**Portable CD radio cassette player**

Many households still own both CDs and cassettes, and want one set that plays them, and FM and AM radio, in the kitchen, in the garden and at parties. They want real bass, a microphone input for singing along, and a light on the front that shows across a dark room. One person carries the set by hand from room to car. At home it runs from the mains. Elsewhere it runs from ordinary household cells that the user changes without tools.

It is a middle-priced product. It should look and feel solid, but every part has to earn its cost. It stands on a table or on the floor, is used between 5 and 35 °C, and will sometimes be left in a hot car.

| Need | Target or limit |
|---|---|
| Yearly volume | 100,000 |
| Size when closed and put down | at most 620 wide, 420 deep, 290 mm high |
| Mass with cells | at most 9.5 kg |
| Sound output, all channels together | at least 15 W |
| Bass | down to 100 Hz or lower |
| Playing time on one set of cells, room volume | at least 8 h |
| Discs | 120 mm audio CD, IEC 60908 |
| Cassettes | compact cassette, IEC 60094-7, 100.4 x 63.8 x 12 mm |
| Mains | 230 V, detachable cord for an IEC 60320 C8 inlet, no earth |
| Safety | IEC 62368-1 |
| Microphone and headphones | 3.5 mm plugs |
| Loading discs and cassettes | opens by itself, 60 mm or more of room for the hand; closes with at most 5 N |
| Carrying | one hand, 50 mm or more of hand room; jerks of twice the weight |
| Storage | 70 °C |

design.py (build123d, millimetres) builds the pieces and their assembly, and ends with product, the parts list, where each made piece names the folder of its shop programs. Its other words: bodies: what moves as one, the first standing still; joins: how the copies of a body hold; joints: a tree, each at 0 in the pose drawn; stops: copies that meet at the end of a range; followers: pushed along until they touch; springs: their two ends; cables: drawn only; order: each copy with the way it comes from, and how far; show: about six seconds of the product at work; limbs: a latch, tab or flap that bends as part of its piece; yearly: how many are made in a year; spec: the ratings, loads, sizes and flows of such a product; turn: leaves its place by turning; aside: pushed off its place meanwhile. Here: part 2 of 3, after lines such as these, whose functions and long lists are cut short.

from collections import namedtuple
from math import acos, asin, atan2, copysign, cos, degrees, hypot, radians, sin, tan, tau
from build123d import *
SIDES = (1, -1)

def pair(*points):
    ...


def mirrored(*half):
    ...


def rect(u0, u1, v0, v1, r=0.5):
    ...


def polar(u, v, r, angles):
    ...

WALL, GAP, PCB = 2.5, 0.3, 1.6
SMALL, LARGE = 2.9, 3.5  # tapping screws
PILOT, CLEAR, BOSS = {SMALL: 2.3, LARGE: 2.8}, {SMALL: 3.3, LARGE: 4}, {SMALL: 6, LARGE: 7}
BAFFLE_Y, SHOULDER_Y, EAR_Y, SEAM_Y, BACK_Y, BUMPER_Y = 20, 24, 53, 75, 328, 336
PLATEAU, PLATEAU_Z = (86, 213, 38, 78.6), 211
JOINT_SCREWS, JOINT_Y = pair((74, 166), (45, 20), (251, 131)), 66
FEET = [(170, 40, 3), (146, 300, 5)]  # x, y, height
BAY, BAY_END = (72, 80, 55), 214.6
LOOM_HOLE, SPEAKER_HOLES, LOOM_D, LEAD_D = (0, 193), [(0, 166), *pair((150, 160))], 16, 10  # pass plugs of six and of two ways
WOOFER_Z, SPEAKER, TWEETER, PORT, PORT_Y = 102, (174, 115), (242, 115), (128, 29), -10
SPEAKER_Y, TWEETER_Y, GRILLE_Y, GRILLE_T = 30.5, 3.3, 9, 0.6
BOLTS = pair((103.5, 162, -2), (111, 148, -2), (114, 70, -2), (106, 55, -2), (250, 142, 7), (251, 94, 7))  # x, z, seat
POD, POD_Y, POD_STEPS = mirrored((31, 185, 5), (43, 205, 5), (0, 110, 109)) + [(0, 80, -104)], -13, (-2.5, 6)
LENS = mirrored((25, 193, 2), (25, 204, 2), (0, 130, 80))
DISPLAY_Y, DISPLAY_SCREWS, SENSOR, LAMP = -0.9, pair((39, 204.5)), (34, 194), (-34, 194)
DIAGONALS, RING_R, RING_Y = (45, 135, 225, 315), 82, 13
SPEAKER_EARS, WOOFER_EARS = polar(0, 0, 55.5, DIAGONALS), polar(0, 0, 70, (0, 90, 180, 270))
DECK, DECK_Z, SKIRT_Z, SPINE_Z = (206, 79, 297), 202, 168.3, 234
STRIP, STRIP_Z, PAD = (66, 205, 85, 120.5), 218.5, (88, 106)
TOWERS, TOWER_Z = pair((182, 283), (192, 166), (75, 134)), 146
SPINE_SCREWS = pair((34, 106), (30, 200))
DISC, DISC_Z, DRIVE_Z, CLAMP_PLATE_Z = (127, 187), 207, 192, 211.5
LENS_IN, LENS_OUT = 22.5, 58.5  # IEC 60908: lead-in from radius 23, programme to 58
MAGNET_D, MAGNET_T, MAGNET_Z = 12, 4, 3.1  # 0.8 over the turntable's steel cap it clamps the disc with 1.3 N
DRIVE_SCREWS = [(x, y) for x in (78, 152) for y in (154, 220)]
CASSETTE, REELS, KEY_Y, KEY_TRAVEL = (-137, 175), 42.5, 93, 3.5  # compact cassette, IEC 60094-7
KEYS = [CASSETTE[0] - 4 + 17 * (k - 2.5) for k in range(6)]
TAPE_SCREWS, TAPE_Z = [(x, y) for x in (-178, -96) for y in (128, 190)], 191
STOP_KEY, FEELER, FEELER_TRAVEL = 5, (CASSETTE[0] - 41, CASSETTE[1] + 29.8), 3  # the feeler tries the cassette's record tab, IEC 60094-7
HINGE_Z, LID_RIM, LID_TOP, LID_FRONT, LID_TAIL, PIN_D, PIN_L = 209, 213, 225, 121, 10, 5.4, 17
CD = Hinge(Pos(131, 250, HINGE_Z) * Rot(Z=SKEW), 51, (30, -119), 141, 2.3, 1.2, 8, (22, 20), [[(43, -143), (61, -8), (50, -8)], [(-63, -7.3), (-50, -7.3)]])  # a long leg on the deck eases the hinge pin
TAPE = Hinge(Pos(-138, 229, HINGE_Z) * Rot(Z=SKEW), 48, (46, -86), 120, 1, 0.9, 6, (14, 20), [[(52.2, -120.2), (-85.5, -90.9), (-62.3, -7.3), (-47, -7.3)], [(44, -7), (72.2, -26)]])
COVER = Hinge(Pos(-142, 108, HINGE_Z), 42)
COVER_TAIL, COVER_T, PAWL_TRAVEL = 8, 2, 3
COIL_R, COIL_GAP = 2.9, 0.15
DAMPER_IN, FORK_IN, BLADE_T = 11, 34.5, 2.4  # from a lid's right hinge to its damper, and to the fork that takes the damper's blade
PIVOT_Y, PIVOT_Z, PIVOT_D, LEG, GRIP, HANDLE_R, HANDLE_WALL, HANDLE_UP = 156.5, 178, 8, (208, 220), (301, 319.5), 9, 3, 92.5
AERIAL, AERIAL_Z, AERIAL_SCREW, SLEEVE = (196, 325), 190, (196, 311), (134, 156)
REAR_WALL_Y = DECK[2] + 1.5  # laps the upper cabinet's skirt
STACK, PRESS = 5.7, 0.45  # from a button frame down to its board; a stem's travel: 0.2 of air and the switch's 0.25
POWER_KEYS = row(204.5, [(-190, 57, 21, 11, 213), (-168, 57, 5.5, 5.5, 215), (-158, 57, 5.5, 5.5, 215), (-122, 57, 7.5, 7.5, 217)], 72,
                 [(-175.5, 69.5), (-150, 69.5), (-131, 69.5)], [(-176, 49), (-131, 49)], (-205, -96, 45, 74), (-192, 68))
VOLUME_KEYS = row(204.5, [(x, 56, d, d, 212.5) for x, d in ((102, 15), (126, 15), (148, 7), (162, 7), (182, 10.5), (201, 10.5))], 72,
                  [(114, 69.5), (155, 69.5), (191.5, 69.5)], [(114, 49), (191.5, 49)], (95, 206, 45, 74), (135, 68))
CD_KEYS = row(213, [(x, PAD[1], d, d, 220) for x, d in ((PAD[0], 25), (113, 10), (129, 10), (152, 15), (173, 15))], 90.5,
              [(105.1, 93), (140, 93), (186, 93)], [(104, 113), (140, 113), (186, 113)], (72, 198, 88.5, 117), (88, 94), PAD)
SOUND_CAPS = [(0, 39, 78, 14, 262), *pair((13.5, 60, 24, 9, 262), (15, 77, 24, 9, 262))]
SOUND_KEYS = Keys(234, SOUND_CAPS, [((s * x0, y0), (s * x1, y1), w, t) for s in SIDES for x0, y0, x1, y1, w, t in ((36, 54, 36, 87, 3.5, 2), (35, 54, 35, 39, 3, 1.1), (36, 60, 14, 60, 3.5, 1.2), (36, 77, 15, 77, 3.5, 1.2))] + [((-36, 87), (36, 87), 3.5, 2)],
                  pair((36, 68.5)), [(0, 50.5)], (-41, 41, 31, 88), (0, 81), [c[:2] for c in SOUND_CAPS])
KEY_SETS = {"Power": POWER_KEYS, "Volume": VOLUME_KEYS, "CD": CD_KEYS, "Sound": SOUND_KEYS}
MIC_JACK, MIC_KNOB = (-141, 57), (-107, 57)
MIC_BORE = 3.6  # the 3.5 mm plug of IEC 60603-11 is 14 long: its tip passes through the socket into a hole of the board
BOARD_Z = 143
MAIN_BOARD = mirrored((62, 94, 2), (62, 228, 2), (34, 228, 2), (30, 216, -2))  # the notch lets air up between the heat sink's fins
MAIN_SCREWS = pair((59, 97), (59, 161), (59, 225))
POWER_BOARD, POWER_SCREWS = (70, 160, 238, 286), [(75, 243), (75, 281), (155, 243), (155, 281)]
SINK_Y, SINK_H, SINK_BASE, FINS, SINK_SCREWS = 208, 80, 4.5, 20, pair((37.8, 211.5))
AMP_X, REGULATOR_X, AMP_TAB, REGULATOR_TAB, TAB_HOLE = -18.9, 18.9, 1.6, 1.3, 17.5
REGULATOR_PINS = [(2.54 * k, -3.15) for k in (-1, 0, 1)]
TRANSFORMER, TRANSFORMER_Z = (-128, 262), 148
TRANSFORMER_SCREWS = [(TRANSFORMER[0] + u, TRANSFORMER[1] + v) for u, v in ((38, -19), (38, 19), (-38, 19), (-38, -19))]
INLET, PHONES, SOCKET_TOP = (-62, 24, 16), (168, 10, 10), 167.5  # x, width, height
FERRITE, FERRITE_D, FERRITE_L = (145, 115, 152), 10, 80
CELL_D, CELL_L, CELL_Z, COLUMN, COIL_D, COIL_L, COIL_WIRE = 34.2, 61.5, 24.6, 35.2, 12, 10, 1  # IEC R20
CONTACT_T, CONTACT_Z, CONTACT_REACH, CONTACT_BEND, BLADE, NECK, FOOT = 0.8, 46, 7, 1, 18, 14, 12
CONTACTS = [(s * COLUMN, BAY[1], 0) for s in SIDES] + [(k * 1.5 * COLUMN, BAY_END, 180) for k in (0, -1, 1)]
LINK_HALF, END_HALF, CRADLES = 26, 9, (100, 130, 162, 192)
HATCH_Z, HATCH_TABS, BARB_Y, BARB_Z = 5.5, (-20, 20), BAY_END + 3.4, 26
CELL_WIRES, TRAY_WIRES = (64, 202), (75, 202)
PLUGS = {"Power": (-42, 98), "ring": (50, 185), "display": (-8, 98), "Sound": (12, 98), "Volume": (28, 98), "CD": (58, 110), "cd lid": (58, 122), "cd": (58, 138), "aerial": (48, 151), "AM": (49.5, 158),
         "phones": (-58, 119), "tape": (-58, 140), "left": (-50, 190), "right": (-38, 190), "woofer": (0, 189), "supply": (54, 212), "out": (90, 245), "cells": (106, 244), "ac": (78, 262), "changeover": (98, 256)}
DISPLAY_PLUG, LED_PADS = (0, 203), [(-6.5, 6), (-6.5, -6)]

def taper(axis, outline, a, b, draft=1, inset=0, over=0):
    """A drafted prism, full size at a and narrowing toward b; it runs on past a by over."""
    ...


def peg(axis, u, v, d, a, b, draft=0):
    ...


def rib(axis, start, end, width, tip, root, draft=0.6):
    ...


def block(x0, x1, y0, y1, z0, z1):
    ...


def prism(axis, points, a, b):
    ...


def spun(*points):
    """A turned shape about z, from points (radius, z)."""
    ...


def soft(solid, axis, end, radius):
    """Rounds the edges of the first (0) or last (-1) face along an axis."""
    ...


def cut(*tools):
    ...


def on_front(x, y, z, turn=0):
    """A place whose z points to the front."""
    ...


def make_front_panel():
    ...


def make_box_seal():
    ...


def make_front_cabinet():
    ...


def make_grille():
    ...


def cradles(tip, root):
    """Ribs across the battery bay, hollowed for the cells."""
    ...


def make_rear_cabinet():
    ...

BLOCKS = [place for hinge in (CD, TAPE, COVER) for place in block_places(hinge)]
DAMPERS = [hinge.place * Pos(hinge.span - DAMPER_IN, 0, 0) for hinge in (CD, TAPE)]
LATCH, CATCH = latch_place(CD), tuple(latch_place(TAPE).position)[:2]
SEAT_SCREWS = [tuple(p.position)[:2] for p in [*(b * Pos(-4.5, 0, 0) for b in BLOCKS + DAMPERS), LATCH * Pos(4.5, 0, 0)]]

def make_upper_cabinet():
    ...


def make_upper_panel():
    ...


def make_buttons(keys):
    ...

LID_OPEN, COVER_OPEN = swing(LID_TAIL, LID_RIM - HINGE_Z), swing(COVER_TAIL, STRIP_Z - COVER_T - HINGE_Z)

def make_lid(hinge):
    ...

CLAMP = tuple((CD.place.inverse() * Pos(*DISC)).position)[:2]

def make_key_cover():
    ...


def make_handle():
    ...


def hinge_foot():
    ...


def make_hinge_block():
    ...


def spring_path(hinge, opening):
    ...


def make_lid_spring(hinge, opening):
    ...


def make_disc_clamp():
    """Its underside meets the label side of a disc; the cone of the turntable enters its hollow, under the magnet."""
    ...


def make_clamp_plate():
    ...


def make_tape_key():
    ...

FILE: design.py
def d_shaft(d, z0, z1):
    return peg("z", 0, 0, d, z0, z1) - block(-4, 4, d / 4, 4, z0, z1)

def make_knob():
    """The flat turns it, and its flange is caught under the control plate."""
    with BuildPart() as knob:
        add([soft(peg("z", 0, 0, 10.7, 0, 13.4, 1), "z", -1, 0.8), peg("z", 0, 0, 13.4, 0, 1, 1)])
        cut(d_shaft(5.96, 0, 11.7), peg("z", 0, 0, 7.2, 0, 6.7, 3), rib("z", (0, 1.5), (0, 3.5), 0.8, 13, 13.4, 5))
    return knob.part


def ring_ears(z0, z1, inner):
    return [rib("z", *polar(0, 0, inner, [a]), *polar(0, 0, RING_R, [a]), 10, z0, z1, 0) for a in DIAGONALS]


def make_light_ring():
    holes = polar(0, 0, RING_R, DIAGONALS)
    with BuildPart() as ring:
        add([spun((59, 1.5), (73, 1.5), (72.9, 4.5), (61, 4.5)), *ring_ears(1.5, 4.5, 72), *(peg("z", x, y, 7, 1.5, 0, 2) for x, y in holes)])
        cut(*(peg("z", x, y, CLEAR[SMALL], 0, 5) for x, y in holes))
    return ring.part


def make_trim_ring():
    with BuildPart() as ring:
        add([spun((66, 0), (68.2, 0), (72, 7), (73, 7), (73.5, 0), (75.5, 0), (74.8, 9), (70.8, 9)), *(ear - peg("z", 0, 0, 148, 0, 2) for ear in ring_ears(0, 2, 77))])
        cut(*(peg("z", x, y, CLEAR[SMALL], 0, 2) for x, y in polar(0, 0, RING_R, DIAGONALS)))
    return ring.part


def eared(d, ears, r, z0, z1):
    return [peg("z", 0, 0, d, z0, z1), *(rib("z", (0.8 * x, 0.8 * y), (x, y), 2 * r, z0, z1, 0) for x, y in ears)]


def make_display_window():
    back = POD_Y + WALL
    with BuildPart() as window:
        add(taper("y", mirrored((24, 191.5, 3), (*SENSOR, 4.3), (26, 205, 3), (0, 130, 81.5)), back, back + 1.5, 0))
        add([taper("y", LENS, back, POD_Y + 0.5, 1, 0.15), peg("y", *SENSOR, 7.2, back, POD_Y + 0.3, 1), peg("y", *LAMP, 3.2, back, POD_Y + 0.3, 1)])
    return window.part


def battery_barb():
    """A fingertip pulls its flared end back."""
    y, z = BARB_Y, BARB_Z
    return prism("x", [(y, HATCH_Z), (y + 2.1, HATCH_Z), (y + 1.9, z + 4), (y + 7, z + 11), (y + 5.6, z + 12), (y + 0.25, z + 4.6), (y - 1.55, z + 0.6), (y - 1.55, z), (y + 0.15, z)], -10, 10)


def make_battery_lid():
    front, top = BAY[1] - 0.5, HATCH_Z + 2
    with BuildPart() as lid:
        add([taper("z", outline, HATCH_Z, top) for outline in (rect(-73, 73, front, BAY_END + 9, 2), *(rect(x - 8, x + 8, front - 4, front + 2, 1) for x in HATCH_TABS))])
        add([rib("z", (k * COLUMN, front + 12), (k * COLUMN, BAY_END - 12), 1.4, top + 9, top - 1) for k in (-1, 0, 1)])
        add([rib("z", (s * 70, front + 12), (s * 70, BAY_END - 12), 1.4, top + 6, top - 1) for s in SIDES])
        add(rib("z", (-60, BAY_END - 0.3), (60, BAY_END - 0.3), 1.2, top + 3, top - 1))  # bears on the partition against the barb's push
        add([battery_barb(), *cradles(CELL_Z - 11, top - 0.5)])
        cut(block(-10.5, 10.5, BAY_END + 1, BARB_Y, HATCH_Z, top))
    return lid.part


def make_contact(half):
    """A blade behind the cells, on a neck whose foot is screwed to the bay's ceiling."""
    t, r = CONTACT_T, CONTACT_BEND
    with BuildPart() as contact:
        with BuildSketch(Plane.YZ):
            with BuildLine():
                FilletPolyline((t / 2, CELL_Z), (t / 2, CONTACT_Z - t / 2), (FOOT, CONTACT_Z - t / 2), radius=r + t / 2)
            trace(line_width=t)
        extrude(amount=NECK / 2, both=True)
        add(block(-half, half, 0, t, CELL_Z - BLADE / 2, CELL_Z + BLADE / 2))
        cut(peg("z", 0, CONTACT_REACH, CLEAR[SMALL], CONTACT_Z - 1, CONTACT_Z))
    return contact.part


def make_cell_spring():
    """The room that its coils take with the cells in."""
    with BuildPart() as spring:
        with BuildSketch():
            Circle(COIL_D / 2)
            Circle(COIL_D / 2 - COIL_WIRE, mode=Mode.SUBTRACT)
        extrude(amount=COIL_L)
    return spring.part

def sink_section():
    """An extruded comb with two open screw ports."""
    ports = [(x, y - SINK_Y) for x, y in SINK_SCREWS]
    with BuildSketch() as section:
        Rectangle(83.3, SINK_BASE, align=(Align.CENTER, Align.MIN))
        with GridLocations(6.3, 0, 14, 1):
            Rectangle(1.5, FINS, align=(Align.CENTER, Align.MIN))
        with Locations(ports):
            Rectangle(6.3, 6)
            Circle(PILOT[SMALL] / 2, mode=Mode.SUBTRACT)
            Rectangle(1.2, 4, align=(Align.CENTER, Align.MIN), mode=Mode.SUBTRACT)
    return section.face()


def make_heat_sink():
    with BuildPart() as sink:
        extrude(sink_section(), SINK_H, dir=(0, 0, 1))
        cut(*(peg("y", x, TAB_HOLE, PILOT[SMALL], 0, SINK_BASE) for x in (AMP_X, REGULATOR_X)))
    return sink.part


BOARDS = {  # outline, screw holes
    "Main board": (MAIN_BOARD, MAIN_SCREWS + SINK_SCREWS),
    "Power board": (rect(*POWER_BOARD, 2), POWER_SCREWS),
    **{f"{name} key board": (rect(*keys.board, 4 if keys is SOUND_KEYS else 2), keys.posts + keys.stays) for name, keys in KEY_SETS.items()},
    "Display board": ([(u, v, r - 3) for u, v, r in POD], DISPLAY_SCREWS),
    "LED board": (rect(-22, 5, -9, 9, 2), [(0, 0)]),
}


def make_board(name):
    outline, holes = BOARDS[name]
    with BuildPart() as board:
        add(taper("z", outline, 0, PCB, 0))
        cut(*(peg("z", x, y, 3.2, 0, PCB) for x, y in holes))
        if name == "Main board":
            cut(*(peg("z", REGULATOR_X + x, SINK_Y + y, 1.1, 0, PCB) for x, y in REGULATOR_PINS))
        if name == "Power key board":
            cut(*(peg("z", MIC_KNOB[0] + s * 4.4, MIC_KNOB[1] - 0.5, 1.8, 0, PCB) for s in SIDES), peg("z", MIC_JACK[0], MIC_JACK[1] + 4.9, 1.4, 0, PCB))
            cut(peg("z", *MIC_JACK, MIC_BORE, 0, PCB))
    return board.part


# Bought parts, by their outsides
def make_screw(d, length):
    head, high = 1.9 * d, 0.83 * d
    cross = [block(-u, u, -v, v, 0.4 * d, d) for u, v in ((0.45 * d, 0.1 * d), (0.1 * d, 0.45 * d))]
    return spun((0, -length), (0.1 * d, -length), (d / 2, 0.8 * d - length), (d / 2, 0), (head / 2, 0), (head / 2, 0.58 * high), (0.33 * head, high), (0, high)).cut(*cross)


def make_speaker(d, ears, hole, flange, magnet, depth):
    r = d / 2 - 9
    with BuildPart() as speaker:
        add([*eared(d, ears, 4.5, -flange, 0), spun((0, 0), (r, 0), (r, -6), (magnet, 14 - depth), (magnet, -depth + 3), (magnet - 5, -depth + 3), (magnet - 5, -depth), (0, -depth))])
        add(Solid.make_torus(r - 2, 3))
        cut(spun((0, 4), (r - 5, 4), (r - 5, 0), (r / 3, -14), (0, -14)) - Solid.make_sphere(r / 1.8, Plane((0, 0, -9 - r / 1.8))), *(peg("z", x, y, hole, -flange, 0) for x, y in ears))
    return speaker.part


def make_tweeter():
    return spun((0, -5), (8, -5), (8, 0), (12, 0), (12, 4), (10, 4), (3, 1), (0, 3))


def make_cd_drive():
    (dx, dy), z = DISC, DRIVE_Z
    with BuildPart() as drive:
        add([block(dx - 74, dx + 33, dy - 40, dy + 40, z, z + 1.5), block(dx - 62, dx + 16, dy - 26, dy + 26, z - 14, z - 12.4)])
        add([peg("z", x, y, 24, z - 12.5, z) for x, y in (DISC, (dx - 30, dy - 24))])
        cut(block(dx - LENS_OUT - 8, dx - LENS_IN + 8, dy - 9.2, dy + 9.2, z, z + 2), peg("z", dx, dy, 2.1, z - 6, z + 2), peg("z", dx, dy, 6, z - 8.1, z - 5.9))
        add([peg("x", dy + s * 6, z + 0.75, 2, dx - LENS_OUT - 10, dx - LENS_IN + 10) for s in SIDES])
        cut(*(peg("z", x, y, 8, z, z + 2) for x, y in DRIVE_SCREWS))
    return drive.part


def make_turntable():
    top = DISC_Z - DRIVE_Z
    return spun((0, -8), (2.9, -8), (2.9, -6), (1, -6), (1, 3), (4, 3), (4, top - 2.5), (14.5, top - 2.5), (14.5, top), (7.5, top), (7.5, top + 1), (6.5, top + 3.5), (0, top + 3.5))


def make_pickup():
    return (block(-8, 8, -9, 9, -6, 5) + peg("z", 0, 0, 6.5, 5, 13.3)).cut(*(peg("x", s * 6, 0.75, 2.1, -9, 9) for s in SIDES))


def make_isolator():
    return spun((3.15, -3.5), (5.5, -3.5), (5.5, 0), (4, 0), (4, 1.5), (5.5, 1.5), (5.5, DECK_Z - WALL - DRIVE_Z), (3.15, DECK_Z - WALL - DRIVE_Z))


def make_tape_deck():
    (cx, cy), (ex, ey), (fx, fy), stop, z = CASSETTE, CATCH, FEELER, KEYS[STOP_KEY - 1], TAPE_Z
    with BuildPart() as deck:
        add([block(cx - 46, cx + 46, cy - 54, cy + 38, z - 1, z), block(cx, ex - 1, ey - 6, ey + 6, z - 1, z), block(cx - 28, cx + 28, KEY_Y, cy + 24, z - 16, z - 1), block(KEYS[0] - 8, KEYS[-1] + 8, KEY_Y - 7, KEY_Y + 9, z - 14, z + 5)])
        add([peg("z", cx - 14, cy + 8, 32, z - 40, z - 16), peg("z", cx + 24, cy - 28, 42, z - 23, z - 16)])  # motor, flywheel
        add([block(cx - 5.5, cx + 5.5, cy - 48, cy - 37, z, z + 21), block(cx - 24, cx - 16, cy - 47, cy - 38, z, z + 20)])  # heads
        add([peg("z", cx + 24, cy - y, d, z, z + 21) for y, d in ((28, 2), (42, 11))] + [peg("z", cx + s * 14, cy - 29, 3.6, z, z + 16) for s in SIDES])  # capstan, pinch roller, pins
        cut(*(peg("z", x, y, CLEAR[SMALL], z - 1, z) for x, y in TAPE_SCREWS))
        cut(*(peg("z", cx + s * REELS / 2, cy, d, z0, z1) for s in SIDES for d, z0, z1 in ((3.1, z - 5, z), (8.2, z - 7.1, z - 4.9))))
        cut(*(block(x - w, x + w, KEY_Y - 1.35, KEY_Y + 1.35, z0, z1) for x in KEYS for w, z0, z1 in ((3.1, z - 4, z + 5), (5.1, z - 8 - KEY_TRAVEL, z - 4))))
        cut(*(block(stop - 6.6 - PAWL_TRAVEL, x, KEY_Y - 1.35, KEY_Y + 1.35, z - 13.2, top) for x, top in ((stop, z - 7), (ex, z - 8 - KEY_TRAVEL))))  # guide the eject catch
        cut(block(ex - 7.3 - PAWL_TRAVEL, ex - 3.6, ey - 2.8, ey + 2.8, z - 1, z), block(fx - 2.1, fx + 2.1, fy + 0.3, fy + 2.5 + FEELER_TRAVEL, z - 1, z))
    return deck.part


def make_eject_catch():
    """The stop key's foot runs down its ramp and draws its nose out of the lid's tongue; a shutting lid pushes the nose aside."""
    (x, y), toe, high, nose = CATCH, KEYS[STOP_KEY - 1] - 5, TAPE_Z - 8, HINGE_Z - 2
    low, bar = high - KEY_TRAVEL, (TAPE_Z - 13.1, TAPE_Z - 8.1 - KEY_TRAVEL)
    with BuildPart() as catch:
        add(prism("y", [(toe - 1.5, bar[0]), (toe + PAWL_TRAVEL, bar[0]), (toe + PAWL_TRAVEL, low), (toe - 0.6, high + 0.6 * KEY_TRAVEL / PAWL_TRAVEL), (toe - 1.5, high + 0.7)], KEY_Y - 1.25, KEY_Y + 1.25))
        add([block(toe, x - 9, KEY_Y - 1.25, KEY_Y + 1.25, *bar), block(x - 12.2, x - 9, KEY_Y, y, *bar), block(x - 12.2, x - 3.7, y - 2.7, y + 2.7, *bar)])
        add([block(x - 7.2, x - 3.7, y - 2.7, y + 2.7, bar[0], nose + 3.5), prism("y", [(x - 4, nose), (x + 1.2, nose), (x + 1.2, nose + 0.5), (x - 1.8, nose + 3.5), (x - 4, nose + 3.5)], y - 1.3, y + 1.3)])
    return catch.part


def make_feeler():
    """Unless a cassette's tab pushes it back, it locks the record key."""
    (x, y), nose = FEELER, DECK_Z + 4
    finger = prism("x", [(y + 0.4, TAPE_Z - 2), (y + 2.4, TAPE_Z - 2), (y + 2.4, nose + 4), (y + 0.4, nose + 4), (y - FEELER_TRAVEL, nose + 0.6), (y - FEELER_TRAVEL, nose), (y + 0.4, nose)], x - 2, x + 2)
    return finger + [block(x - 3.5, x + 3.5, y + 0.4, y + 2.4, z, z + 1.5) for z in (TAPE_Z - 2.6, TAPE_Z + 0.1)]


def make_reel():
    splines = [rib("z", (0, 0), end, 1, 21, 12, 0) for end in polar(0, 0, 4.4, (0, 120, 240))]
    return spun((0, -7), (4, -7), (4, -5), (1.5, -5), (1.5, 0.3), (5.5, 0.3), (5.5, 11), (3.9, 11), (3.9, 20), (2, 22), (0, 22)).fuse(*splines)


def make_key_lever():
    return block(-3, 3, -1.25, 1.25, -4, 22.5) + block(-5, 5, -1.25, 1.25, -8, -4)


def make_latch():
    return block(-9, 8, -7, 7, 0, 8.6).cut(block(-1.7, 1.7, -5.3, 5.3, 0.6, 10), block(-8, -2.5, -2.8, 2.8, 4.9, 7.6), block(-3, 0, -1.8, 1.8, 4.9, 7.6), peg("z", 4.5, 0, PILOT[SMALL], 0, 8))


def make_pawl():
    return block(-8, -5.5, -2.7, 2.7, 5, 7.5) + block(-6, -1.8, -1.7, 1.7, 5, 7.5)


def make_damper():
    return hinge_foot() + peg("x", 0, 0, 10, -9, -21) - [peg("x", 0, 0, 4.1, -12, -21), peg("x", 0, 0, 7.1, -11.9, -19.1)]


def make_damper_rotor():
    end = DAMPER_IN - FORK_IN - 2
    return peg("x", 0, 0, 7, -12, -19) + peg("x", 0, 0, 4, -19, -21.5) + (peg("x", 0, 0, 5, -21.3, end) & block(end, 0, -BLADE_T / 2, BLADE_T / 2, -3, 3))


def make_aerial_base():
    (x, y), z = AERIAL, AERIAL_Z
    with BuildPart() as base:
        add([rib("z", AERIAL_SCREW, AERIAL, 9, SLEEVE[1], SLEEVE[1] + 1.5, 0), peg("z", x, y, 7.5, SLEEVE[0] + 1, z), Solid.make_sphere(3.75, Plane((x, y, z)))])
        cut(block(x - 5, x + 5, y - 1.3, y + 1.3, z - 3, z + 5), peg("z", *AERIAL_SCREW, CLEAR[SMALL], SLEEVE[1], SLEEVE[1] + 2))
        add(peg("y", x, z, 2, y - 2, y + 2))
    return base.part


def make_aerial_rod():
    rod = Rot(Y=-90) * spun((0, 5), (3.25, 5), (3.25, 222), (2.5, 222), (2.5, 225), (1.7, 225), (1.7, 228), (3.5, 228), (3.5, 234), (0, 235))
    return rod + rib("y", (0, 0), (-5, 0), 5.4, -1.25, 1.25, 0) - peg("y", 0, 0, 2.06, -2, 2)


def make_ferrite():
    return peg("x", 0, 0, FERRITE_D, -FERRITE_L / 2, FERRITE_L / 2) + peg("x", 0, 0, FERRITE_D + 2, -20, 5)


def make_transformer():
    """EI 66 core, lying flat on its bracket."""
    bracket = block(-43, 43, -27.5, 27.5, 0, 1.2).cut(*(peg("z", x - TRANSFORMER[0], y - TRANSFORMER[1], CLEAR[LARGE], 0, 2) for x, y in TRANSFORMER_SCREWS))
    return bracket + block(-33, 33, -27.5, 27.5, 1.2, 31.2) + taper("y", rect(-22, 22, -10, 42.4, 8), -15.5, 15.5, 0)


def wall_socket(socket, depth):
    """The rear wall's notch enters between its flanges."""
    _, w, h = socket
    return block(-w / 2, w / 2, -depth, 3.4, -h / 2, h / 2) + [block(-w / 2 - 3, w / 2 + 3, s * 1.5, s * 3.4, -h / 2 - 3, h / 2) for s in SIDES]


def make_inlet():
    """IEC 60320 C8; the cord's connector pushes the plunger of the switch behind it."""
    with BuildPart() as inlet:
        add([wall_socket(INLET, 16), block(-8, 8, -25, -16, -8, 0)])
        cut(*(peg("y", s * 4.3, 0, 9.6, 3.4, -12.5) for s in SIDES))
        add([*(peg("y", s * 4.3, 0, 2.36, -13, 1) for s in SIDES), peg("y", 0, 0, 2, -13, -9)])
    return inlet.part


def make_amplifier():
    leads = [block(-9.3, 9.3, y - 0.25, y + 0.25, 0, 4) for y in (-4.5, -9.6)]
    return block(-10, 10, -AMP_TAB, 0, 3.5, 21).fuse(block(-10, 10, -4.6, 0, 3.5, 13.7), block(-9.3, 9.3, -9.85, -4, 3.5, 4), *leads) - peg("y", 0, TAB_HOLE, 3.7, -2, 0)


def make_regulator():
    """TO-220"""
    leads = [block(x - w, x + w, y - 0.25, y + 0.25, z, 5) for x, y in REGULATOR_PINS for w, z in ((0.45, -PCB - 1), (0.7, 0))]
    return block(-5, 5, -REGULATOR_TAB, 0, 4.7, 20.3).fuse(block(-5, 5, -4.5, 0, 4.7, 13.9), *leads) - peg("y", 0, TAB_HOLE, 3.7, -2, 0)


def make_pot():
    return block(-4.9, 4.9, -5.5, 5.5, 0, 6.8) - spun((0, 1.9), (4.1, 1.9), (4.1, 4.1), (3.05, 4.1), (3.05, 7), (0, 7))


def make_pot_shaft():
    return spun((0, 2), (4, 2), (4, 4), (3, 4), (3, 9.5), (0, 9.5)) + d_shaft(6, 9.5, 20)


def make_jack():
    return block(-4.5, 4.5, -4.5, 6, 0, 9) + peg("z", 0, 0, 6, 9, 12.4) - peg("z", 0, 0, MIC_BORE, 0, 13)


def make_cell():
    r = CELL_D / 2
    return spun((0, 0), (r - 0.6, 0), (r, 0.6), (r, CELL_L - 2.1), (r - 0.6, CELL_L - 1.5), (4.7, CELL_L - 1.5), (4.7, CELL_L), (0, CELL_L))


def make_foot(height):
    return spun((0, -height), (6.7, -height), (8, 0), (0, 0))


# Places
UP, DOWN, FRONT, BACK = (0, 0, 1), (0, 0, -1), (0, -1, 0), (0, 1, 0)
CD_OPEN = CD.place * Rot(X=-LID_OPEN)
CLAMP_PLACE = CD_OPEN * Pos(*CLAMP, DISC_Z + 1.2 - HINGE_Z)
SPRINGS = [(hinge.place * Pos(hinge.span + 5.2 + (hinge.wire + COIL_GAP) * (hinge.coils + 0.25), 0, 0), hinge, opening) for hinge, opening in ((CD, LID_OPEN), (TAPE, 0))]
INLET_AT, PHONES_AT = (Vector(x, REAR_WALL_Y, SOCKET_TOP - h / 2) for x, _, h in (INLET, PHONES))
RING_PLACES = [on_front(x, RING_Y + PCB, z, a) for (x, z), a in zip(polar(0, WOOFER_Z, RING_R, DIAGONALS), DIAGONALS)]
CONTACT_PLACES = [Pos(x, y, 0) * Rot(Z=turn) for x, y, turn in CONTACTS]
MINUS_ENDS = [Pos((k - 1.5) * COLUMN, (BAY_END - CONTACT_T, BAY[1] + CONTACT_T)[k % 2], CELL_Z) * Rot(X=(90, -90)[k % 2]) for k in range(4)]
MIC_Z = POWER_KEYS.level - STACK


def heads(way, points):
    """Screws at these points, with their heads toward that way."""
    return [Location(Plane(point, z_dir=way)) for point in points]


def at_z(points, z):
    return [(x, y, z) for x, y in points]


def at_y(points, y):
    return [(x, y, z) for x, z in points]


SCREWS = {  # name: diameter, length, and the places of each job
    "Small screw": (SMALL, 9.5, {
        "contacts": heads(DOWN, [(p * Pos(0, CONTACT_REACH, CONTACT_Z - CONTACT_T)).position for p in CONTACT_PLACES]),
        "chips": heads(FRONT, [(x, SINK_Y - tab, BOARD_Z + PCB + TAB_HOLE) for x, tab in ((AMP_X, AMP_TAB), (REGULATOR_X, REGULATOR_TAB))]),
        "sink": heads(DOWN, at_z(SINK_SCREWS, BOARD_Z)),
        "boards": heads(UP, at_z(MAIN_SCREWS + POWER_SCREWS, BOARD_Z + PCB) + [(*AERIAL_SCREW, SLEEVE[1] + 1.5)]),
        "speakers": heads(BACK, at_y([(x + u, z + v) for x, z in pair(SPEAKER) for u, v in SPEAKER_EARS], SPEAKER_Y + 1.5)),
        "display": heads(BACK, at_y(DISPLAY_SCREWS, DISPLAY_Y)),
        **{name: heads(DOWN, at_z(keys.posts + keys.stays, keys.level - STACK - PCB)) for name, keys in KEY_SETS.items()},
        "spine": heads(DOWN, at_z(SPINE_SCREWS, SPINE_Z - WALL)),
        "seats": heads(DOWN, at_z(SEAT_SCREWS, DECK_Z - WALL)),
        "drives": heads(DOWN, at_z(DRIVE_SCREWS, DRIVE_Z - 4.3) + at_z(TAPE_SCREWS, TAPE_Z - 1))}),
    "Large screw": (LARGE, 13, {
        "transformer": heads(UP, at_z(TRANSFORMER_SCREWS, TRANSFORMER_Z + 1.2)),
        "woofer": heads(FRONT, at_y([(x, WOOFER_Z + z) for x, z in WOOFER_EARS], BAFFLE_Y - 3)),
        "joint": heads(FRONT, at_y(JOINT_SCREWS, JOINT_Y - WALL)),
        "panel": heads(FRONT, [(x, y, z) for x, z, y in BOLTS]),
        "towers": heads(UP, at_z(TOWERS, TOWER_Z + WALL))}),
    "Ring screw": (SMALL, 16, {"rings": heads(FRONT, at_y(polar(0, WOOFER_Z, RING_R, DIAGONALS), RING_Y - 6.5))}),
}


def screws(name):
    d, length, jobs = SCREWS[name]
    screw = make_screw(d, length)
    return [place * screw for places in jobs.values() for place in places]


def copies(shape, places):
    return [place * shape for place in places]


if __name__ == "__main__":
    assembly = Compound(children=[
        make_rear_cabinet(),  # Rear cabinet-1
        make_front_cabinet(),  # Front cabinet-1
        make_box_seal(),  # Box seal-1
        make_front_panel(),  # Front panel-1
        make_upper_cabinet(),  # Upper cabinet-1
        make_upper_panel(),  # Upper panel-1
        *copies(make_grille(), [on_front(x, GRILLE_Y, z, 180 * (x < 0)) for x, z in pair(SPEAKER)]),  # Grille
        *copies(make_speaker(102, SPEAKER_EARS, CLEAR[SMALL], 1.5, 28, 40), [on_front(x, SPEAKER_Y, z) for x, z in pair(SPEAKER)]),  # Speaker
        on_front(0, BAFFLE_Y - 3, WOOFER_Z) * make_speaker(132, WOOFER_EARS, CLEAR[LARGE], 3, 36, 57),  # Woofer-1
        *copies(make_tweeter(), [on_front(x, TWEETER_Y, z) for x, z in pair(TWEETER)]),  # Tweeter
        *copies(make_board("LED board"), RING_PLACES),  # LED board
        on_front(0, RING_Y, WOOFER_Z) * make_light_ring(),  # Light ring-1
        on_front(0, RING_Y - 4.5, WOOFER_Z) * make_trim_ring(),  # Trim ring-1
        make_display_window(),  # Display window-1
        on_front(0, DISPLAY_Y, 0) * make_board("Display board"),  # Display board-1
        on_front(0, DISPLAY_Y - PCB, 199.5) * block(-27, 27, -8.5, 8.5, 0, 5.5),  # LCD-1
        CD_OPEN * make_lid(CD),  # CD lid-1
        CD_OPEN * Pos(*CLAMP, CLAMP_PLATE_Z - HINGE_Z) * make_clamp_plate(),  # Clamp plate-1
        CLAMP_PLACE * make_disc_clamp(),  # Disc clamp-1
        CLAMP_PLACE * Pos(0, 0, MAGNET_Z) * peg("z", 0, 0, MAGNET_D, 0, MAGNET_T),  # Magnet-1
        TAPE.place * make_lid(TAPE),  # Cassette lid-1

        Pos(*CASSETTE, LID_TOP - WALL) * block(-12, 12, -10, 10, -14, 0),  # Cassette pad-1
        COVER.place * make_key_cover(),  # Key cover-1
        *copies(make_hinge_block(), BLOCKS),  # Hinge block
        SPRINGS[0][0] * make_lid_spring(CD, LID_OPEN),  # CD lid spring-1
        SPRINGS[1][0] * make_lid_spring(TAPE, 0),  # Cassette lid spring-1
        *copies(make_damper(), DAMPERS),  # Damper
        *copies(make_damper_rotor(), [DAMPERS[0] * Rot(X=-LID_OPEN), DAMPERS[1]]),  # Damper rotor
        LATCH * make_latch(),  # Latch-1
        LATCH * make_pawl(),  # Latch pawl-1
        make_cd_drive(),  # CD drive-1
        Pos(*DISC, DRIVE_Z) * make_turntable(),  # Turntable-1
        Pos(DISC[0] - LENS_IN, DISC[1], DRIVE_Z) * make_pickup(),  # Pickup-1
        *copies(make_isolator(), [Pos(x, y, DRIVE_Z) for x, y in DRIVE_SCREWS]),  # Isolator
        *copies(spun((1.6, 0), (4.5, 0), (4.5, 0.8), (1.6, 0.8)), [Pos(x, y, DRIVE_Z - 4.3) for x, y in DRIVE_SCREWS]),  # Washer
        make_tape_deck(),  # Tape deck-1
        *copies(make_reel(), [Pos(CASSETTE[0] + s * REELS / 2, CASSETTE[1], TAPE_Z) for s in SIDES]),  # Reel
        *copies(make_key_lever(), [Pos(x, KEY_Y, TAPE_Z) for x in KEYS]),  # Key lever
        make_eject_catch(),  # Eject catch-1
        make_feeler(),  # Tab feeler-1
        *copies(make_tape_key(), [Pos(x, KEY_Y, TAPE_Z + 15) for x in KEYS]),  # Tape key
        make_buttons(POWER_KEYS),  # Power buttons-1
        make_buttons(VOLUME_KEYS),  # Volume buttons-1
        make_buttons(CD_KEYS),  # CD buttons-1
        make_buttons(SOUND_KEYS),  # Sound buttons-1
        Pos(0, 0, POWER_KEYS.level - STACK - PCB) * make_board("Power key board"),  # Power key board-1
        Pos(0, 0, VOLUME_KEYS.level - STACK - PCB) * make_board("Volume key board"),  # Volume key board-1
        Pos(0, 0, CD_KEYS.level - STACK - PCB) * make_board("CD key board"),  # CD key board-1
        Pos(0, 0, SOUND_KEYS.level - STACK - PCB) * make_board("Sound key board"),  # Sound key board-1
        Pos(*MIC_JACK, MIC_Z) * make_jack(),  # Microphone socket-1
        Pos(*MIC_KNOB, MIC_Z) * make_pot(),  # Level pot-1
        Pos(*MIC_KNOB, MIC_Z) * make_pot_shaft(),  # Pot shaft-1
        Pos(*MIC_KNOB, MIC_Z + 8.3) * make_knob(),  # Level knob-1
        Pos(0, 0, BOARD_Z) * make_board("Main board"),  # Main board-1
        Pos(0, SINK_Y, BOARD_Z + PCB) * make_heat_sink(),  # Heat sink-1
        Pos(AMP_X, SINK_Y, BOARD_Z + PCB) * make_amplifier(),  # Amplifier-1
        Pos(REGULATOR_X, SINK_Y, BOARD_Z + PCB) * make_regulator(),  # Regulator-1
        Pos(0, 0, BOARD_Z) * make_board("Power board"),  # Power board-1
        Pos(*TRANSFORMER, TRANSFORMER_Z) * make_transformer(),  # Transformer-1
        Pos(INLET_AT) * make_inlet(),  # Mains inlet-1
        Pos(PHONES_AT) * (wall_socket(PHONES, 13) - peg("y", 0, 0, 3.6, 3.4, -11.5)),  # Headphone socket-1
        Pos(FERRITE) * make_ferrite(),  # Ferrite aerial-1
        Pos(0, PIVOT_Y, PIVOT_Z) * make_handle(),  # Handle-1
        make_aerial_base(),  # Aerial base-1
        Pos(*AERIAL, AERIAL_Z) * make_aerial_rod(),  # Aerial rod-1
        *copies(make_contact(LINK_HALF), CONTACT_PLACES[:3]),  # Link contact
        *copies(make_contact(END_HALF), CONTACT_PLACES[3:]),  # End contact
        *copies(make_cell_spring(), MINUS_ENDS),  # Cell spring
        *copies(make_cell(), [end * Pos(0, 0, COIL_L + k * CELL_L) for end in MINUS_ENDS for k in (0, 1)]),  # Cell
        make_battery_lid(),  # Battery lid-1
        *copies(make_foot(FEET[0][2]), [Pos(p) for p in pair(FEET[0])]),  # Front foot
        *copies(make_foot(FEET[1][2]), [Pos(p) for p in pair(FEET[1])]),  # Rear foot
        *screws("Small screw"),  # Small screw
        *screws("Large screw"),  # Large screw
        *screws("Ring screw"),  # Ring screw
    ])


def made(name, material, finish, **more):
    return {name: {"folder": name.lower().replace(" ", "_"), "material": material, "finish": finish, **more}}


def bought(name, what, finish, grams, material="steel", **more):
    return {name: {"bought": what, "finish": finish, "grams": grams, "material": material, **more}}


def names(piece, count):
    return [f"{piece}-{k + 1}" for k in range(count)]


def put(what, way=UP, travel=40):
    return {"put": [what] if isinstance(what, str) else what, "from": way, "travel": travel}


def group(name, first, *steps):
    return {"group": name, "steps": [{"put": [first]}, *steps]}


def drive_in(job):
    """The step that puts in the screws of one job."""
    for name, (_, length, jobs) in SCREWS.items():
        if job in jobs:
            owners = [owner for owner, places in jobs.items() for _ in places]
            return put([f"{name}-{k + 1}" for k, owner in enumerate(owners) if owner == job], axis_of(jobs[job][0], UP), 75 if job in ("towers", "joint") else length + 2)


def axis_of(place, way):
    return tuple((place * Pos(way)).position - place.position)


def joint(name, kind, at, axis, span=None, on="frame", **more):
    return {"name": name, "type": kind, "on": on, "moves": name, "at": tuple(at), "axis": axis, **({"range": span} if span else {}), **more}


def blocks_in(hinge, number):
    """A lid's hinge blocks slide in from between its lugs."""
    return [put(f"Hinge block-{number + k}", axis_of(hinge.place, (way, 0, 0)), PIN_L + 2) for k, way in enumerate((-1, 1))]


def limb(name, number, root, axis):
    """A cap that tips on its arm until its stem has pressed the switch."""
    keys = KEY_SETS[name]
    x, y, w, l, top = keys.caps[number - 1]
    us, vs = (x - w / 2 - 0.2, x + w / 2 + 0.2, root[0]), (y - l / 2 - 0.2, y + l / 2 + 0.2, root[1])
    reach = min(abs((u - root[0]) * axis[1] - (v - root[1]) * axis[0]) for u, v in keys.switches if abs(u - x) < w / 2 and abs(v - y) < l / 2)
    return {"name": f"{name.lower()} button {number}", "of": f"{name} buttons-1", "box": [(min(us), min(vs), keys.level - 1.3), (max(us), max(vs), top + 1)],
            "at": (*root, keys.level + 0.45), "axis": axis, "range": [0, degrees(PRESS / reach)]}


LIMBS = [
    *(limb(name, k, (cap[0], 66), (1, 0, 0)) for name in ("Power", "Volume") for k, cap in enumerate(KEY_SETS[name].caps, 1)),
    *(limb("CD", k, (cap[0], 93 if cap[:2] == PAD else 96.5), (-1, 0, 0)) for k, cap in enumerate(CD_KEYS.caps, 1)),  # the round pad also rocks, to press one of its two switches
    limb("Sound", 1, (0, 49), (1, 0, 0)), *(limb("Sound", k, (copysign(30, x), y), (0, -copysign(1, x), 0)) for k, (x, y, *_) in enumerate(SOUND_CAPS[1:], 2)),
]
BLACK, SILVER, GREY, LIGHT = "#26272b plastic", "#d2d5d9 paint", "#9b9ea4 plastic", "#bfc2c7 plastic"
CD_UNIT, TAPE_UNIT = "CD mechanism with steel-capped turntable and servo board, 8 V", "cassette mechanism with sprung, latching key levers, sprung eject catch and tab feeler, and preamplifier board, 8 V"
DAMPER_UNIT = "rotary damper 10 mm, 0.08 N m at 20 rpm"
LATCH_UNIT, POT_UNIT, AERIAL_UNIT = "push-push latch with switch", "potentiometer 10k, 9 mm", "telescopic aerial 750 mm with friction knuckle"
LID_SHUT = {"cd lid": LID_OPEN}
CD_DOWN, TAPE_DOWN = LID_OPEN + degrees(CD.push / CD.reach), -degrees(TAPE.push / TAPE.reach)


def cable(d, *points, colour="black"):
    points = [Vector(point) for point in points]
    ways = [(after - before).normalized() for before, after in zip([points[0], *points], [*points[1:], points[-1]])]
    return {"d": d, "finish": f"{colour} plastic", "through": [["frame", tuple(point), tuple(way)] for point, way in zip(points, ways)]}


def plugged(name):
    """Where a cable comes down into a socket of the main or power board."""
    return at_z([PLUGS[name]], BOARD_Z + 24) + at_z([PLUGS[name]], BOARD_Z + PCB + 1)


def through(hole):
    """A lead passes the tray's front wall. Solvent-free polyurethane sealant, rated to 90 C, closes every wire hole of the speakers' rooms; it isn't drawn"""
    return [point for y in (64, 76, 88) for point in at_y([hole], y)]


def hanging(keys):
    z = keys.level - STACK - PCB
    return [(*keys.plug, z - 1), (*keys.plug, z - 12)]


def notched(keys):
    """From a front key board through its notch into the tray."""
    x = keys.plug[0]
    return [hanging(keys)[0], (x, 70, 190), (x, 77, 189), (x, 82.5, 182), (x, 84, 170)]


def tags(s):
    return s * SPEAKER[0], 46, SPEAKER[1] + 35.5


def led_wires(place, side):
    return [(place * Pos(LED_PADS[side][0], y * LED_PADS[side][1], z)).position for y, z in ((1, 0), (1.6, -2.6))]


def cell_wires(s):
    """Threaded down from the tray by their bare ends, and soldered to the end contacts and the middle link (s = 0) before these are screwed in."""
    y, lane, lift = BAY_END - CONTACT_REACH, s or -3, 0 if s else 2.5  # the middle wire passes over the others
    return [(s * 1.5 * COLUMN + 4, y - 3, CONTACT_Z - CONTACT_T), (s * 1.5 * COLUMN + 8, y - 8 - lift, CONTACT_Z + 1 + lift), *at_z([(CELL_WIRES[0], CELL_WIRES[1] + lane)], 48 + lift), *at_z([(CELL_WIRES[0], CELL_WIRES[1] + lane)], 62),
            *(point for z in (124, 140) for point in at_z([(TRAY_WIRES[0] + lane, TRAY_WIRES[1])], z))]


# The mains wires are sleeved, and the top's leads are 150 longer than drawn, to be plugged in with the top lifted
CABLES = [  # two cores or more, but for the single wires of 1.6 and less
    *(cable(2.6, tags(s), *through(hole), (s * 100, 98, 164), (6 * s - 44, 160, 170), *plugged(name)) for s, hole, name in zip(SIDES, SPEAKER_HOLES[1:], ("right", "left"))),
    *(cable(2.6, *(point for y in (TWEETER_Y + 5, 28) for point in at_y([(s * TWEETER[0], TWEETER[1])], y)), (s * 228, 46, 132), (s * 196, 50, 158), tags(s)) for s in SIDES),
    cable(2.6, (0, 42, WOOFER_Z + 47), (0, 50, 163), *through(SPEAKER_HOLES[0]), (0, 140, 178), *plugged("woofer")),
    cable(2.6, *led_wires(RING_PLACES[0], 0), (24, 16, 184), (5, 15, 190), (4, 28, LOOM_HOLE[1]), *through((4, LOOM_HOLE[1])), (30, 150, 180), *plugged("ring")),
    *(cable(2.6, *led_wires(RING_PLACES[-k], 1), *at_y(polar(0, WOOFER_Z, 79, [15 - 90 * k, -15 - 90 * k]), 17.4), *led_wires(RING_PLACES[-k - 1], 0)[::-1]) for k in range(3)),
    cable(3, (DISPLAY_PLUG[0], DISPLAY_Y + 1, DISPLAY_PLUG[1]), (-1, 9, 200), (-1, 16, 196), (-1, 28, 195), *through((-1, LOOM_HOLE[1])), *plugged("display")),
    cable(2.6, *notched(POWER_KEYS), (-100, 88, 170), *plugged("Power")), cable(2.6, *notched(VOLUME_KEYS), (80, 88, 170), *plugged("Volume")),
    cable(2.6, *hanging(CD_KEYS), *plugged("CD")),
    cable(2.6, (*SOUND_KEYS.plug, 225.7), (0, 93, 224), (8, 98, 205), *plugged("Sound")),
    cable(2.6, *((LATCH * Pos(-3.5, 0, z)).position for z in (0, -14)), (100, 120, 176), *plugged("cd lid")),
    cable(2.6, Vector(FERRITE) + (-10, 0, 6), (120, 130, 166), (84, 152, 166), *plugged("AM")),
    cable(3, PHONES_AT + (0, -13, 0), (168, 270, 160), (160, 226, 158), (72, 172, 172), (-20, 126, 172), *plugged("phones")),
    cable(3.5, (DISC[0] - 58, DISC[1] - 20, DRIVE_Z - 14), (64, 158, 170), *plugged("cd")), cable(3.5, (CASSETTE[0] + 28, CASSETTE[1] - 8, TAPE_Z - 8), (-80, 160, 178), *plugged("tape")),
    cable(1.2, (AERIAL[0], AERIAL_SCREW[1] - 4, SLEEVE[1] + 1), (AERIAL[0], REAR_WALL_Y, 154), (AERIAL[0], 272, 152), (170, 228, 156), (84, 186, 160), *plugged("aerial"), colour="white"),
    *(cable(1.6, INLET_AT + (s * 4.3, -16, 4), INLET_AT + (s * 4.3 - 2, -24, 12), (-84, 272 - 3 * s, 185), (TRANSFORMER[0] + 21, 272 - 3 * s, 184), colour=colour) for s, colour in ((1, "brown"), (-1, "blue"))),
    cable(3.2, (TRANSFORMER[0] + 10, TRANSFORMER[1] - 15.5, 184), (-110, 236, 184), (-70, 234, 160), (-40, 236, 152), (40, 240, 152), *plugged("ac")), cable(3.2, *plugged("out")[::-1], *plugged("supply"), colour="red"),
    cable(3.6, INLET_AT + (0, -25, -4), (-60, 250, 150), (-40, 238, 146), (40, 246, 148), (80, 254, 168), *plugged("changeover"), colour="red"),
    *(cable(1.6, *cell_wires(s), (TRAY_WIRES[0] + 6 + (s or -3), 214, 160), *plugged("cells"), colour=colour) for s, colour in ((1, "red"), (0, "white"), (-1, "black"))),  # by the white one the power board watches each half of the cells
]

product = {
    "name": "Portable CD radio cassette player",
    "yearly": 100000,
    "pieces": {
        **made("Rear cabinet", "ABS V0", GREY), **made("Front cabinet", "HIPS", GREY), **made("Upper cabinet", "ABS V0", GREY),
        **made("Front panel", "ABS", SILVER), **made("Upper panel", "ABS", SILVER), **made("Grille", "steel DC01", "#8a8d93 paint"),
        **made("Light ring", "acrylic", "clear"), **made("Trim ring", "ABS", SILVER), **made("Display window", "acrylic", "clear"),
        **made("CD lid", "ABS", LIGHT), **made("Cassette lid", "ABS", LIGHT), **made("Key cover", "ABS", LIGHT), **made("Hinge block", "acetal (POM)", GREY),
        **made("Clamp plate", "ABS", LIGHT), **made("Disc clamp", "ABS", BLACK), **made("Tape key", "ABS", BLACK), **made("Level knob", "ABS", LIGHT),
        **made("CD lid spring", "stainless spring steel 301", "stainless steel"), **made("Cassette lid spring", "stainless spring steel 301", "stainless steel"),
        **made("Handle", "PA6-GF30", GREY), **made("Battery lid", "ABS", GREY), **made("Heat sink", "aluminium 6063-T6", "black anodised aluminium"),
        **made("Link contact", "brass C260", "nickel"), **made("End contact", "brass C260", "nickel"), **made("Cell spring", "spring steel", "nickel"),
        **{k: v for name in KEY_SETS for k, v in made(f"{name} buttons", "ABS", "#e4e6e9 plastic").items()},
        **{k: v for name in BOARDS for k, v in made(name, "FR4", "green").items()},
        **bought("Speaker", "loudspeaker 100 mm 3.2 ohm 5 W", "black paint", 330), **bought("Woofer", "loudspeaker 130 mm 4 ohm 15 W", "black paint", 900),
        **bought("Tweeter", "piezo tweeter 20 mm", "chrome", 4, "ABS"), **bought("LCD", "backlit LCD module 54 x 17, I2C, 3.3 V", "#e0902a plastic", 10, "glass"),
        **bought("CD drive", CD_UNIT, "zinc steel", 130), **bought("Turntable", CD_UNIT, BLACK, 6, "acetal (POM)"), **bought("Pickup", CD_UNIT, GREY, 15, "PPS-GF40"),
        **bought("Isolator", CD_UNIT, "black rubber", 1, "rubber"), **bought("Washer", "ISO 7093 large washer M3", "zinc steel", 0.4),
        **bought("Tape deck", TAPE_UNIT, "zinc steel", 300), **bought("Reel", TAPE_UNIT, BLACK, 2, "acetal (POM)"), **bought("Key lever", TAPE_UNIT, "zinc steel", 3),
        **bought("Eject catch", TAPE_UNIT, "zinc steel", 9), **bought("Tab feeler", TAPE_UNIT, "white plastic", 0.3, "acetal (POM)"),
        **bought("Damper", DAMPER_UNIT, BLACK, 2, "PC"), **bought("Damper rotor", DAMPER_UNIT, "white plastic", 0.5, "acetal (POM)"),
        **bought("Headphone socket", "stereo jack socket 3.5 mm with switch", BLACK, 2, "PA6"), **bought("Ferrite aerial", "ferrite bar aerial 10 x 80 with AM coil", "black paint", 32, "ferrite"),
        **bought("Latch", LATCH_UNIT, BLACK, 3, "PA6"), **bought("Latch pawl", LATCH_UNIT, "white plastic", 0.1, "acetal (POM)"),
        **bought("Level pot", POT_UNIT, "zinc steel", 3), **bought("Pot shaft", POT_UNIT, BLACK, 1, "PA6"), **bought("Microphone socket", "jack socket 3.5 mm, upright", BLACK, 2, "PA6"),
        **bought("Aerial base", AERIAL_UNIT, "chrome", 15, "brass"), **bought("Aerial rod", AERIAL_UNIT, "chrome", 22, "brass"),
        **bought("Transformer", "safety transformer 230 V to 10 V 40 VA, double insulated, with thermal fuse", "zinc steel", 900),
        **bought("Mains inlet", "IEC 60320 C8 inlet 250 V 2.5 A with changeover switch for the cells", BLACK, 9, "PBT-GF30 V0"),
        **bought("Amplifier", "TDA7377 amplifier chip", BLACK, 5, "epoxy"), **bought("Regulator", "LM2937 low-dropout regulator chip 8 V 0.5 A", BLACK, 2, "epoxy"),
        **bought("Cell", "alkaline D cell LR20 1.5 V", "#b87333 paint", 140),
        **bought("Box seal", "self-adhesive closed-cell foam strip 1.5 x 2", "black rubber", 1.5, "foam"), **bought("Cassette pad", "self-adhesive foam pad 24 x 20 x 14", "black rubber", 0.3, "foam"),
        **bought("Magnet", f"ferrite disc magnet {MAGNET_D} x {MAGNET_T}", "black paint", 2.2, "ferrite"), "Front foot": {"bought": "FOOT 16x3"}, "Rear foot": {"bought": "FOOT 16x5"},
        **{name: {"bought": f"TAPPING {d}x{length}"} for name, (d, length, _) in SCREWS.items()},
    },
    "bodies": {
        "frame": ["Rear cabinet-1"], "cd lid": ["CD lid-1", "Clamp plate-1", "Damper rotor-1"], "clamp": ["Disc clamp-1", "Magnet-1"], "cassette lid": ["Cassette lid-1", "Cassette pad-1", "Damper rotor-2"],
        "key cover": ["Key cover-1"], "handle": ["Handle-1"], "aerial": ["Aerial rod-1"], "spindle": ["Turntable-1"], "pickup": ["Pickup-1"],
        "take-up reel": ["Reel-1"], "supply reel": ["Reel-2"], "cd pawl": ["Latch pawl-1"], "eject catch": ["Eject catch-1"], "feeler": ["Tab feeler-1"], "level": ["Pot shaft-1", "Level knob-1"],
        **{f"key {k}": [f"Key lever-{k}", f"Tape key-{k}"] for k in range(1, 7)},
    },

    "joins": [
        ["Clamp plate-1", "CD lid-1", "weld"],  # ultrasonic; the ridge that melts isn't drawn
        ["Level knob-1", "Pot shaft-1", "press"],  # a light push fit that may come out free; flat and flange hold the knob
        ["Magnet-1", "Disc clamp-1", "glue"], ["Ferrite aerial-1", "Rear cabinet-1", "glue"], ["Battery lid-1", "Rear cabinet-1", "snap"],
        ["Display window-1", "Front panel-1", "glue"], ["LCD-1", "Display board-1", "solder"], ["Level pot-1", "Power key board-1", "solder"], ["Microphone socket-1", "Power key board-1", "solder"],
        ["Amplifier-1", "Main board-1", "solder"], ["Regulator-1", "Main board-1", "solder"], ["Box seal-1", "Front cabinet-1", "glue"], ["Cassette pad-1", "Cassette lid-1", "glue"],
        *([f"Tape key-{k}", f"Key lever-{k}", "glue"] for k in range(1, 7)),
        *([f"{a}-{k}", f"{b}-1", how] for k in (1, 2) for a, b, how in (("Tweeter", "Front cabinet", "glue"), ("Grille", "Front cabinet", "glue"), ("Front foot", "Front cabinet", "glue"), ("Rear foot", "Rear cabinet", "glue"))),
        *([f"Cell spring-{k + 1}", contact, "solder"] for k, contact in enumerate(("End contact-1", "Link contact-2", "Link contact-3", "Link contact-1"))),
    ],
    "joints": [
        joint("cd lid", "hinge", CD.place.position, axis_of(CD.place, (1, 0, 0)), [0, CD_DOWN]),
        joint("cd pawl", "slide", LATCH.position, axis_of(CD.place, (1, 0, 0)), [0, PAWL_TRAVEL], after=LID_SHUT),
        joint("cassette lid", "hinge", TAPE.place.position, axis_of(TAPE.place, (-1, 0, 0)), [TAPE_DOWN, LID_OPEN], after={f"key {STOP_KEY}": KEY_TRAVEL}, holds_by=["Eject catch-1", "Cassette lid-1"]),
        # While the tape runs, the mechanism lets the stop key go only far enough to draw the heads back; a second press ejects
        joint("eject catch", "slide", (*CATCH, TAPE_Z), (-1, 0, 0), [0, PAWL_TRAVEL]),
        joint("feeler", "slide", (*FEELER, TAPE_Z), BACK, [0, FEELER_TRAVEL]),
        joint("clamp", "hinge", CLAMP_PLACE.position, axis_of(CLAMP_PLACE, UP), on="cd lid", slack=True),  # it also floats sideways and along its axis
        joint("key cover", "hinge", COVER.place.position, (-1, 0, 0), [0, COVER_OPEN], holds_by="hand"),  # its weight keeps it shut, or open past centre
        joint("handle", "hinge", (0, PIVOT_Y, PIVOT_Z), (1, 0, 0), [0, HANDLE_UP], after=LID_SHUT, holds_by="hand"),
        joint("aerial", "hinge", (*AERIAL, AERIAL_Z), BACK, [0, 180], holds_by=["Aerial base-1", "Aerial rod-1"]),
        joint("spindle", "hinge", (*DISC, DISC_Z), DOWN),
        joint("pickup", "slide", (DISC[0] - LENS_IN, DISC[1], DRIVE_Z), (-1, 0, 0), [0, LENS_OUT - LENS_IN]),
        *(joint(name, "hinge", (CASSETTE[0] + s * REELS / 2, CASSETTE[1], DECK_Z), UP) for name, s in zip(("take-up reel", "supply reel"), SIDES)),
        joint("level", "hinge", (*MIC_KNOB, PLATEAU_Z), DOWN, [-140, 140], holds_by=["Level pot-1", "Pot shaft-1"]),
        *(joint(f"key {k + 1}", "slide", (x, KEY_Y, DECK_Z), DOWN, [0, KEY_TRAVEL], holds_by=["Tape deck-1", f"Key lever-{k + 1}"]) for k, x in enumerate(KEYS)),  # the stop key springs back
    ],
    "stops": [
        *({"joint": "cd lid", "at": at, "between": ["CD lid-1", "Upper cabinet-1"]} for at in (0, CD_DOWN)),
        *({"joint": "cassette lid", "at": at, "between": ["Cassette lid-1", "Upper cabinet-1"]} for at in (TAPE_DOWN, LID_OPEN)),
        {"joint": "key cover", "at": COVER_OPEN, "between": ["Key cover-1", "Upper cabinet-1"]}, {"joint": "handle", "at": HANDLE_UP, "between": ["Handle-1", "Rear cabinet-1"]},
    ],
    "followers": [{"joint": "eject catch", "between": ["Eject catch-1", f"Key lever-{STOP_KEY}"], "toward": -1}],
    "limbs": LIMBS,
    "springs": [
        {"copy": copy, "from": ["frame", tuple((place * spring_path(hinge, opening)[0]) @ 0)], "to": [body, tuple((place * spring_path(hinge, opening)[2]) @ 1)]}
        for (place, hinge, opening), copy, body in zip(SPRINGS, ("CD lid spring-1", "Cassette lid spring-1"), ("cd lid", "cassette lid"))
    ],
    "cables": CABLES,
    "order": [
        {"put": ["Rear cabinet-1"]},
        *(group(f"contact {k}", contact, put(f"Cell spring-{k}", (FRONT, BACK)[k % 2 == 0], 10)) for k, contact in enumerate(("End contact-1", "Link contact-2", "Link contact-3", "Link contact-1"), 1)),
        *(put(f"@contact {k}", DOWN, 60) for k in range(1, 5)), put("End contact-2", DOWN, 60), drive_in("contacts"),
        group("main board", "Main board-1", put("Heat sink-1"), drive_in("sink"), put(["Amplifier-1", "Regulator-1"]), drive_in("chips")),
        put("@main board", UP, 90), put(["Power board-1", "Transformer-1", "Mains inlet-1", "Headphone socket-1", "Ferrite aerial-1"], UP, 90), put(["Aerial base-1", "Aerial rod-1"], UP, 90), drive_in("boards"), drive_in("transformer"),
        group("front", "Front cabinet-1", put(names("Speaker", 2), BACK, 60), drive_in("speakers"), put(names("Tweeter", 2), FRONT), put("Box seal-1", BACK, 10), put("Woofer-1", FRONT, 90), drive_in("woofer"),
              put(names("LED board", 4), FRONT), put("Light ring-1", FRONT), put("Trim ring-1", FRONT), drive_in("rings"), put(names("Grille", 2), FRONT)),
        put("@front", FRONT), drive_in("joint"),
        group("display", "Display board-1", put("LCD-1", FRONT)),
        group("panel", "Front panel-1", put("Display window-1", BACK, 70), put("@display", BACK, 60), drive_in("display")),
        put("@panel", FRONT, 75), drive_in("panel"),
        group("clamp", "Disc clamp-1", put("Magnet-1", axis_of(CLAMP_PLACE, DOWN))),
        group("cd lid", "CD lid-1", *(put(what, axis_of(CLAMP_PLACE, DOWN)) for what in ("@clamp", "Clamp plate-1", "CD lid spring-1")), *blocks_in(CD, 1), put(["Damper-1", "Damper rotor-1"], axis_of(CLAMP_PLACE, DOWN))),
        group("cassette lid", "Cassette lid-1", put(["Cassette lid spring-1", "Cassette pad-1"], DOWN), *blocks_in(TAPE, 3), put(["Damper-2", "Damper rotor-2"], DOWN)),
        group("key cover", "Key cover-1", *blocks_in(COVER, 5)),
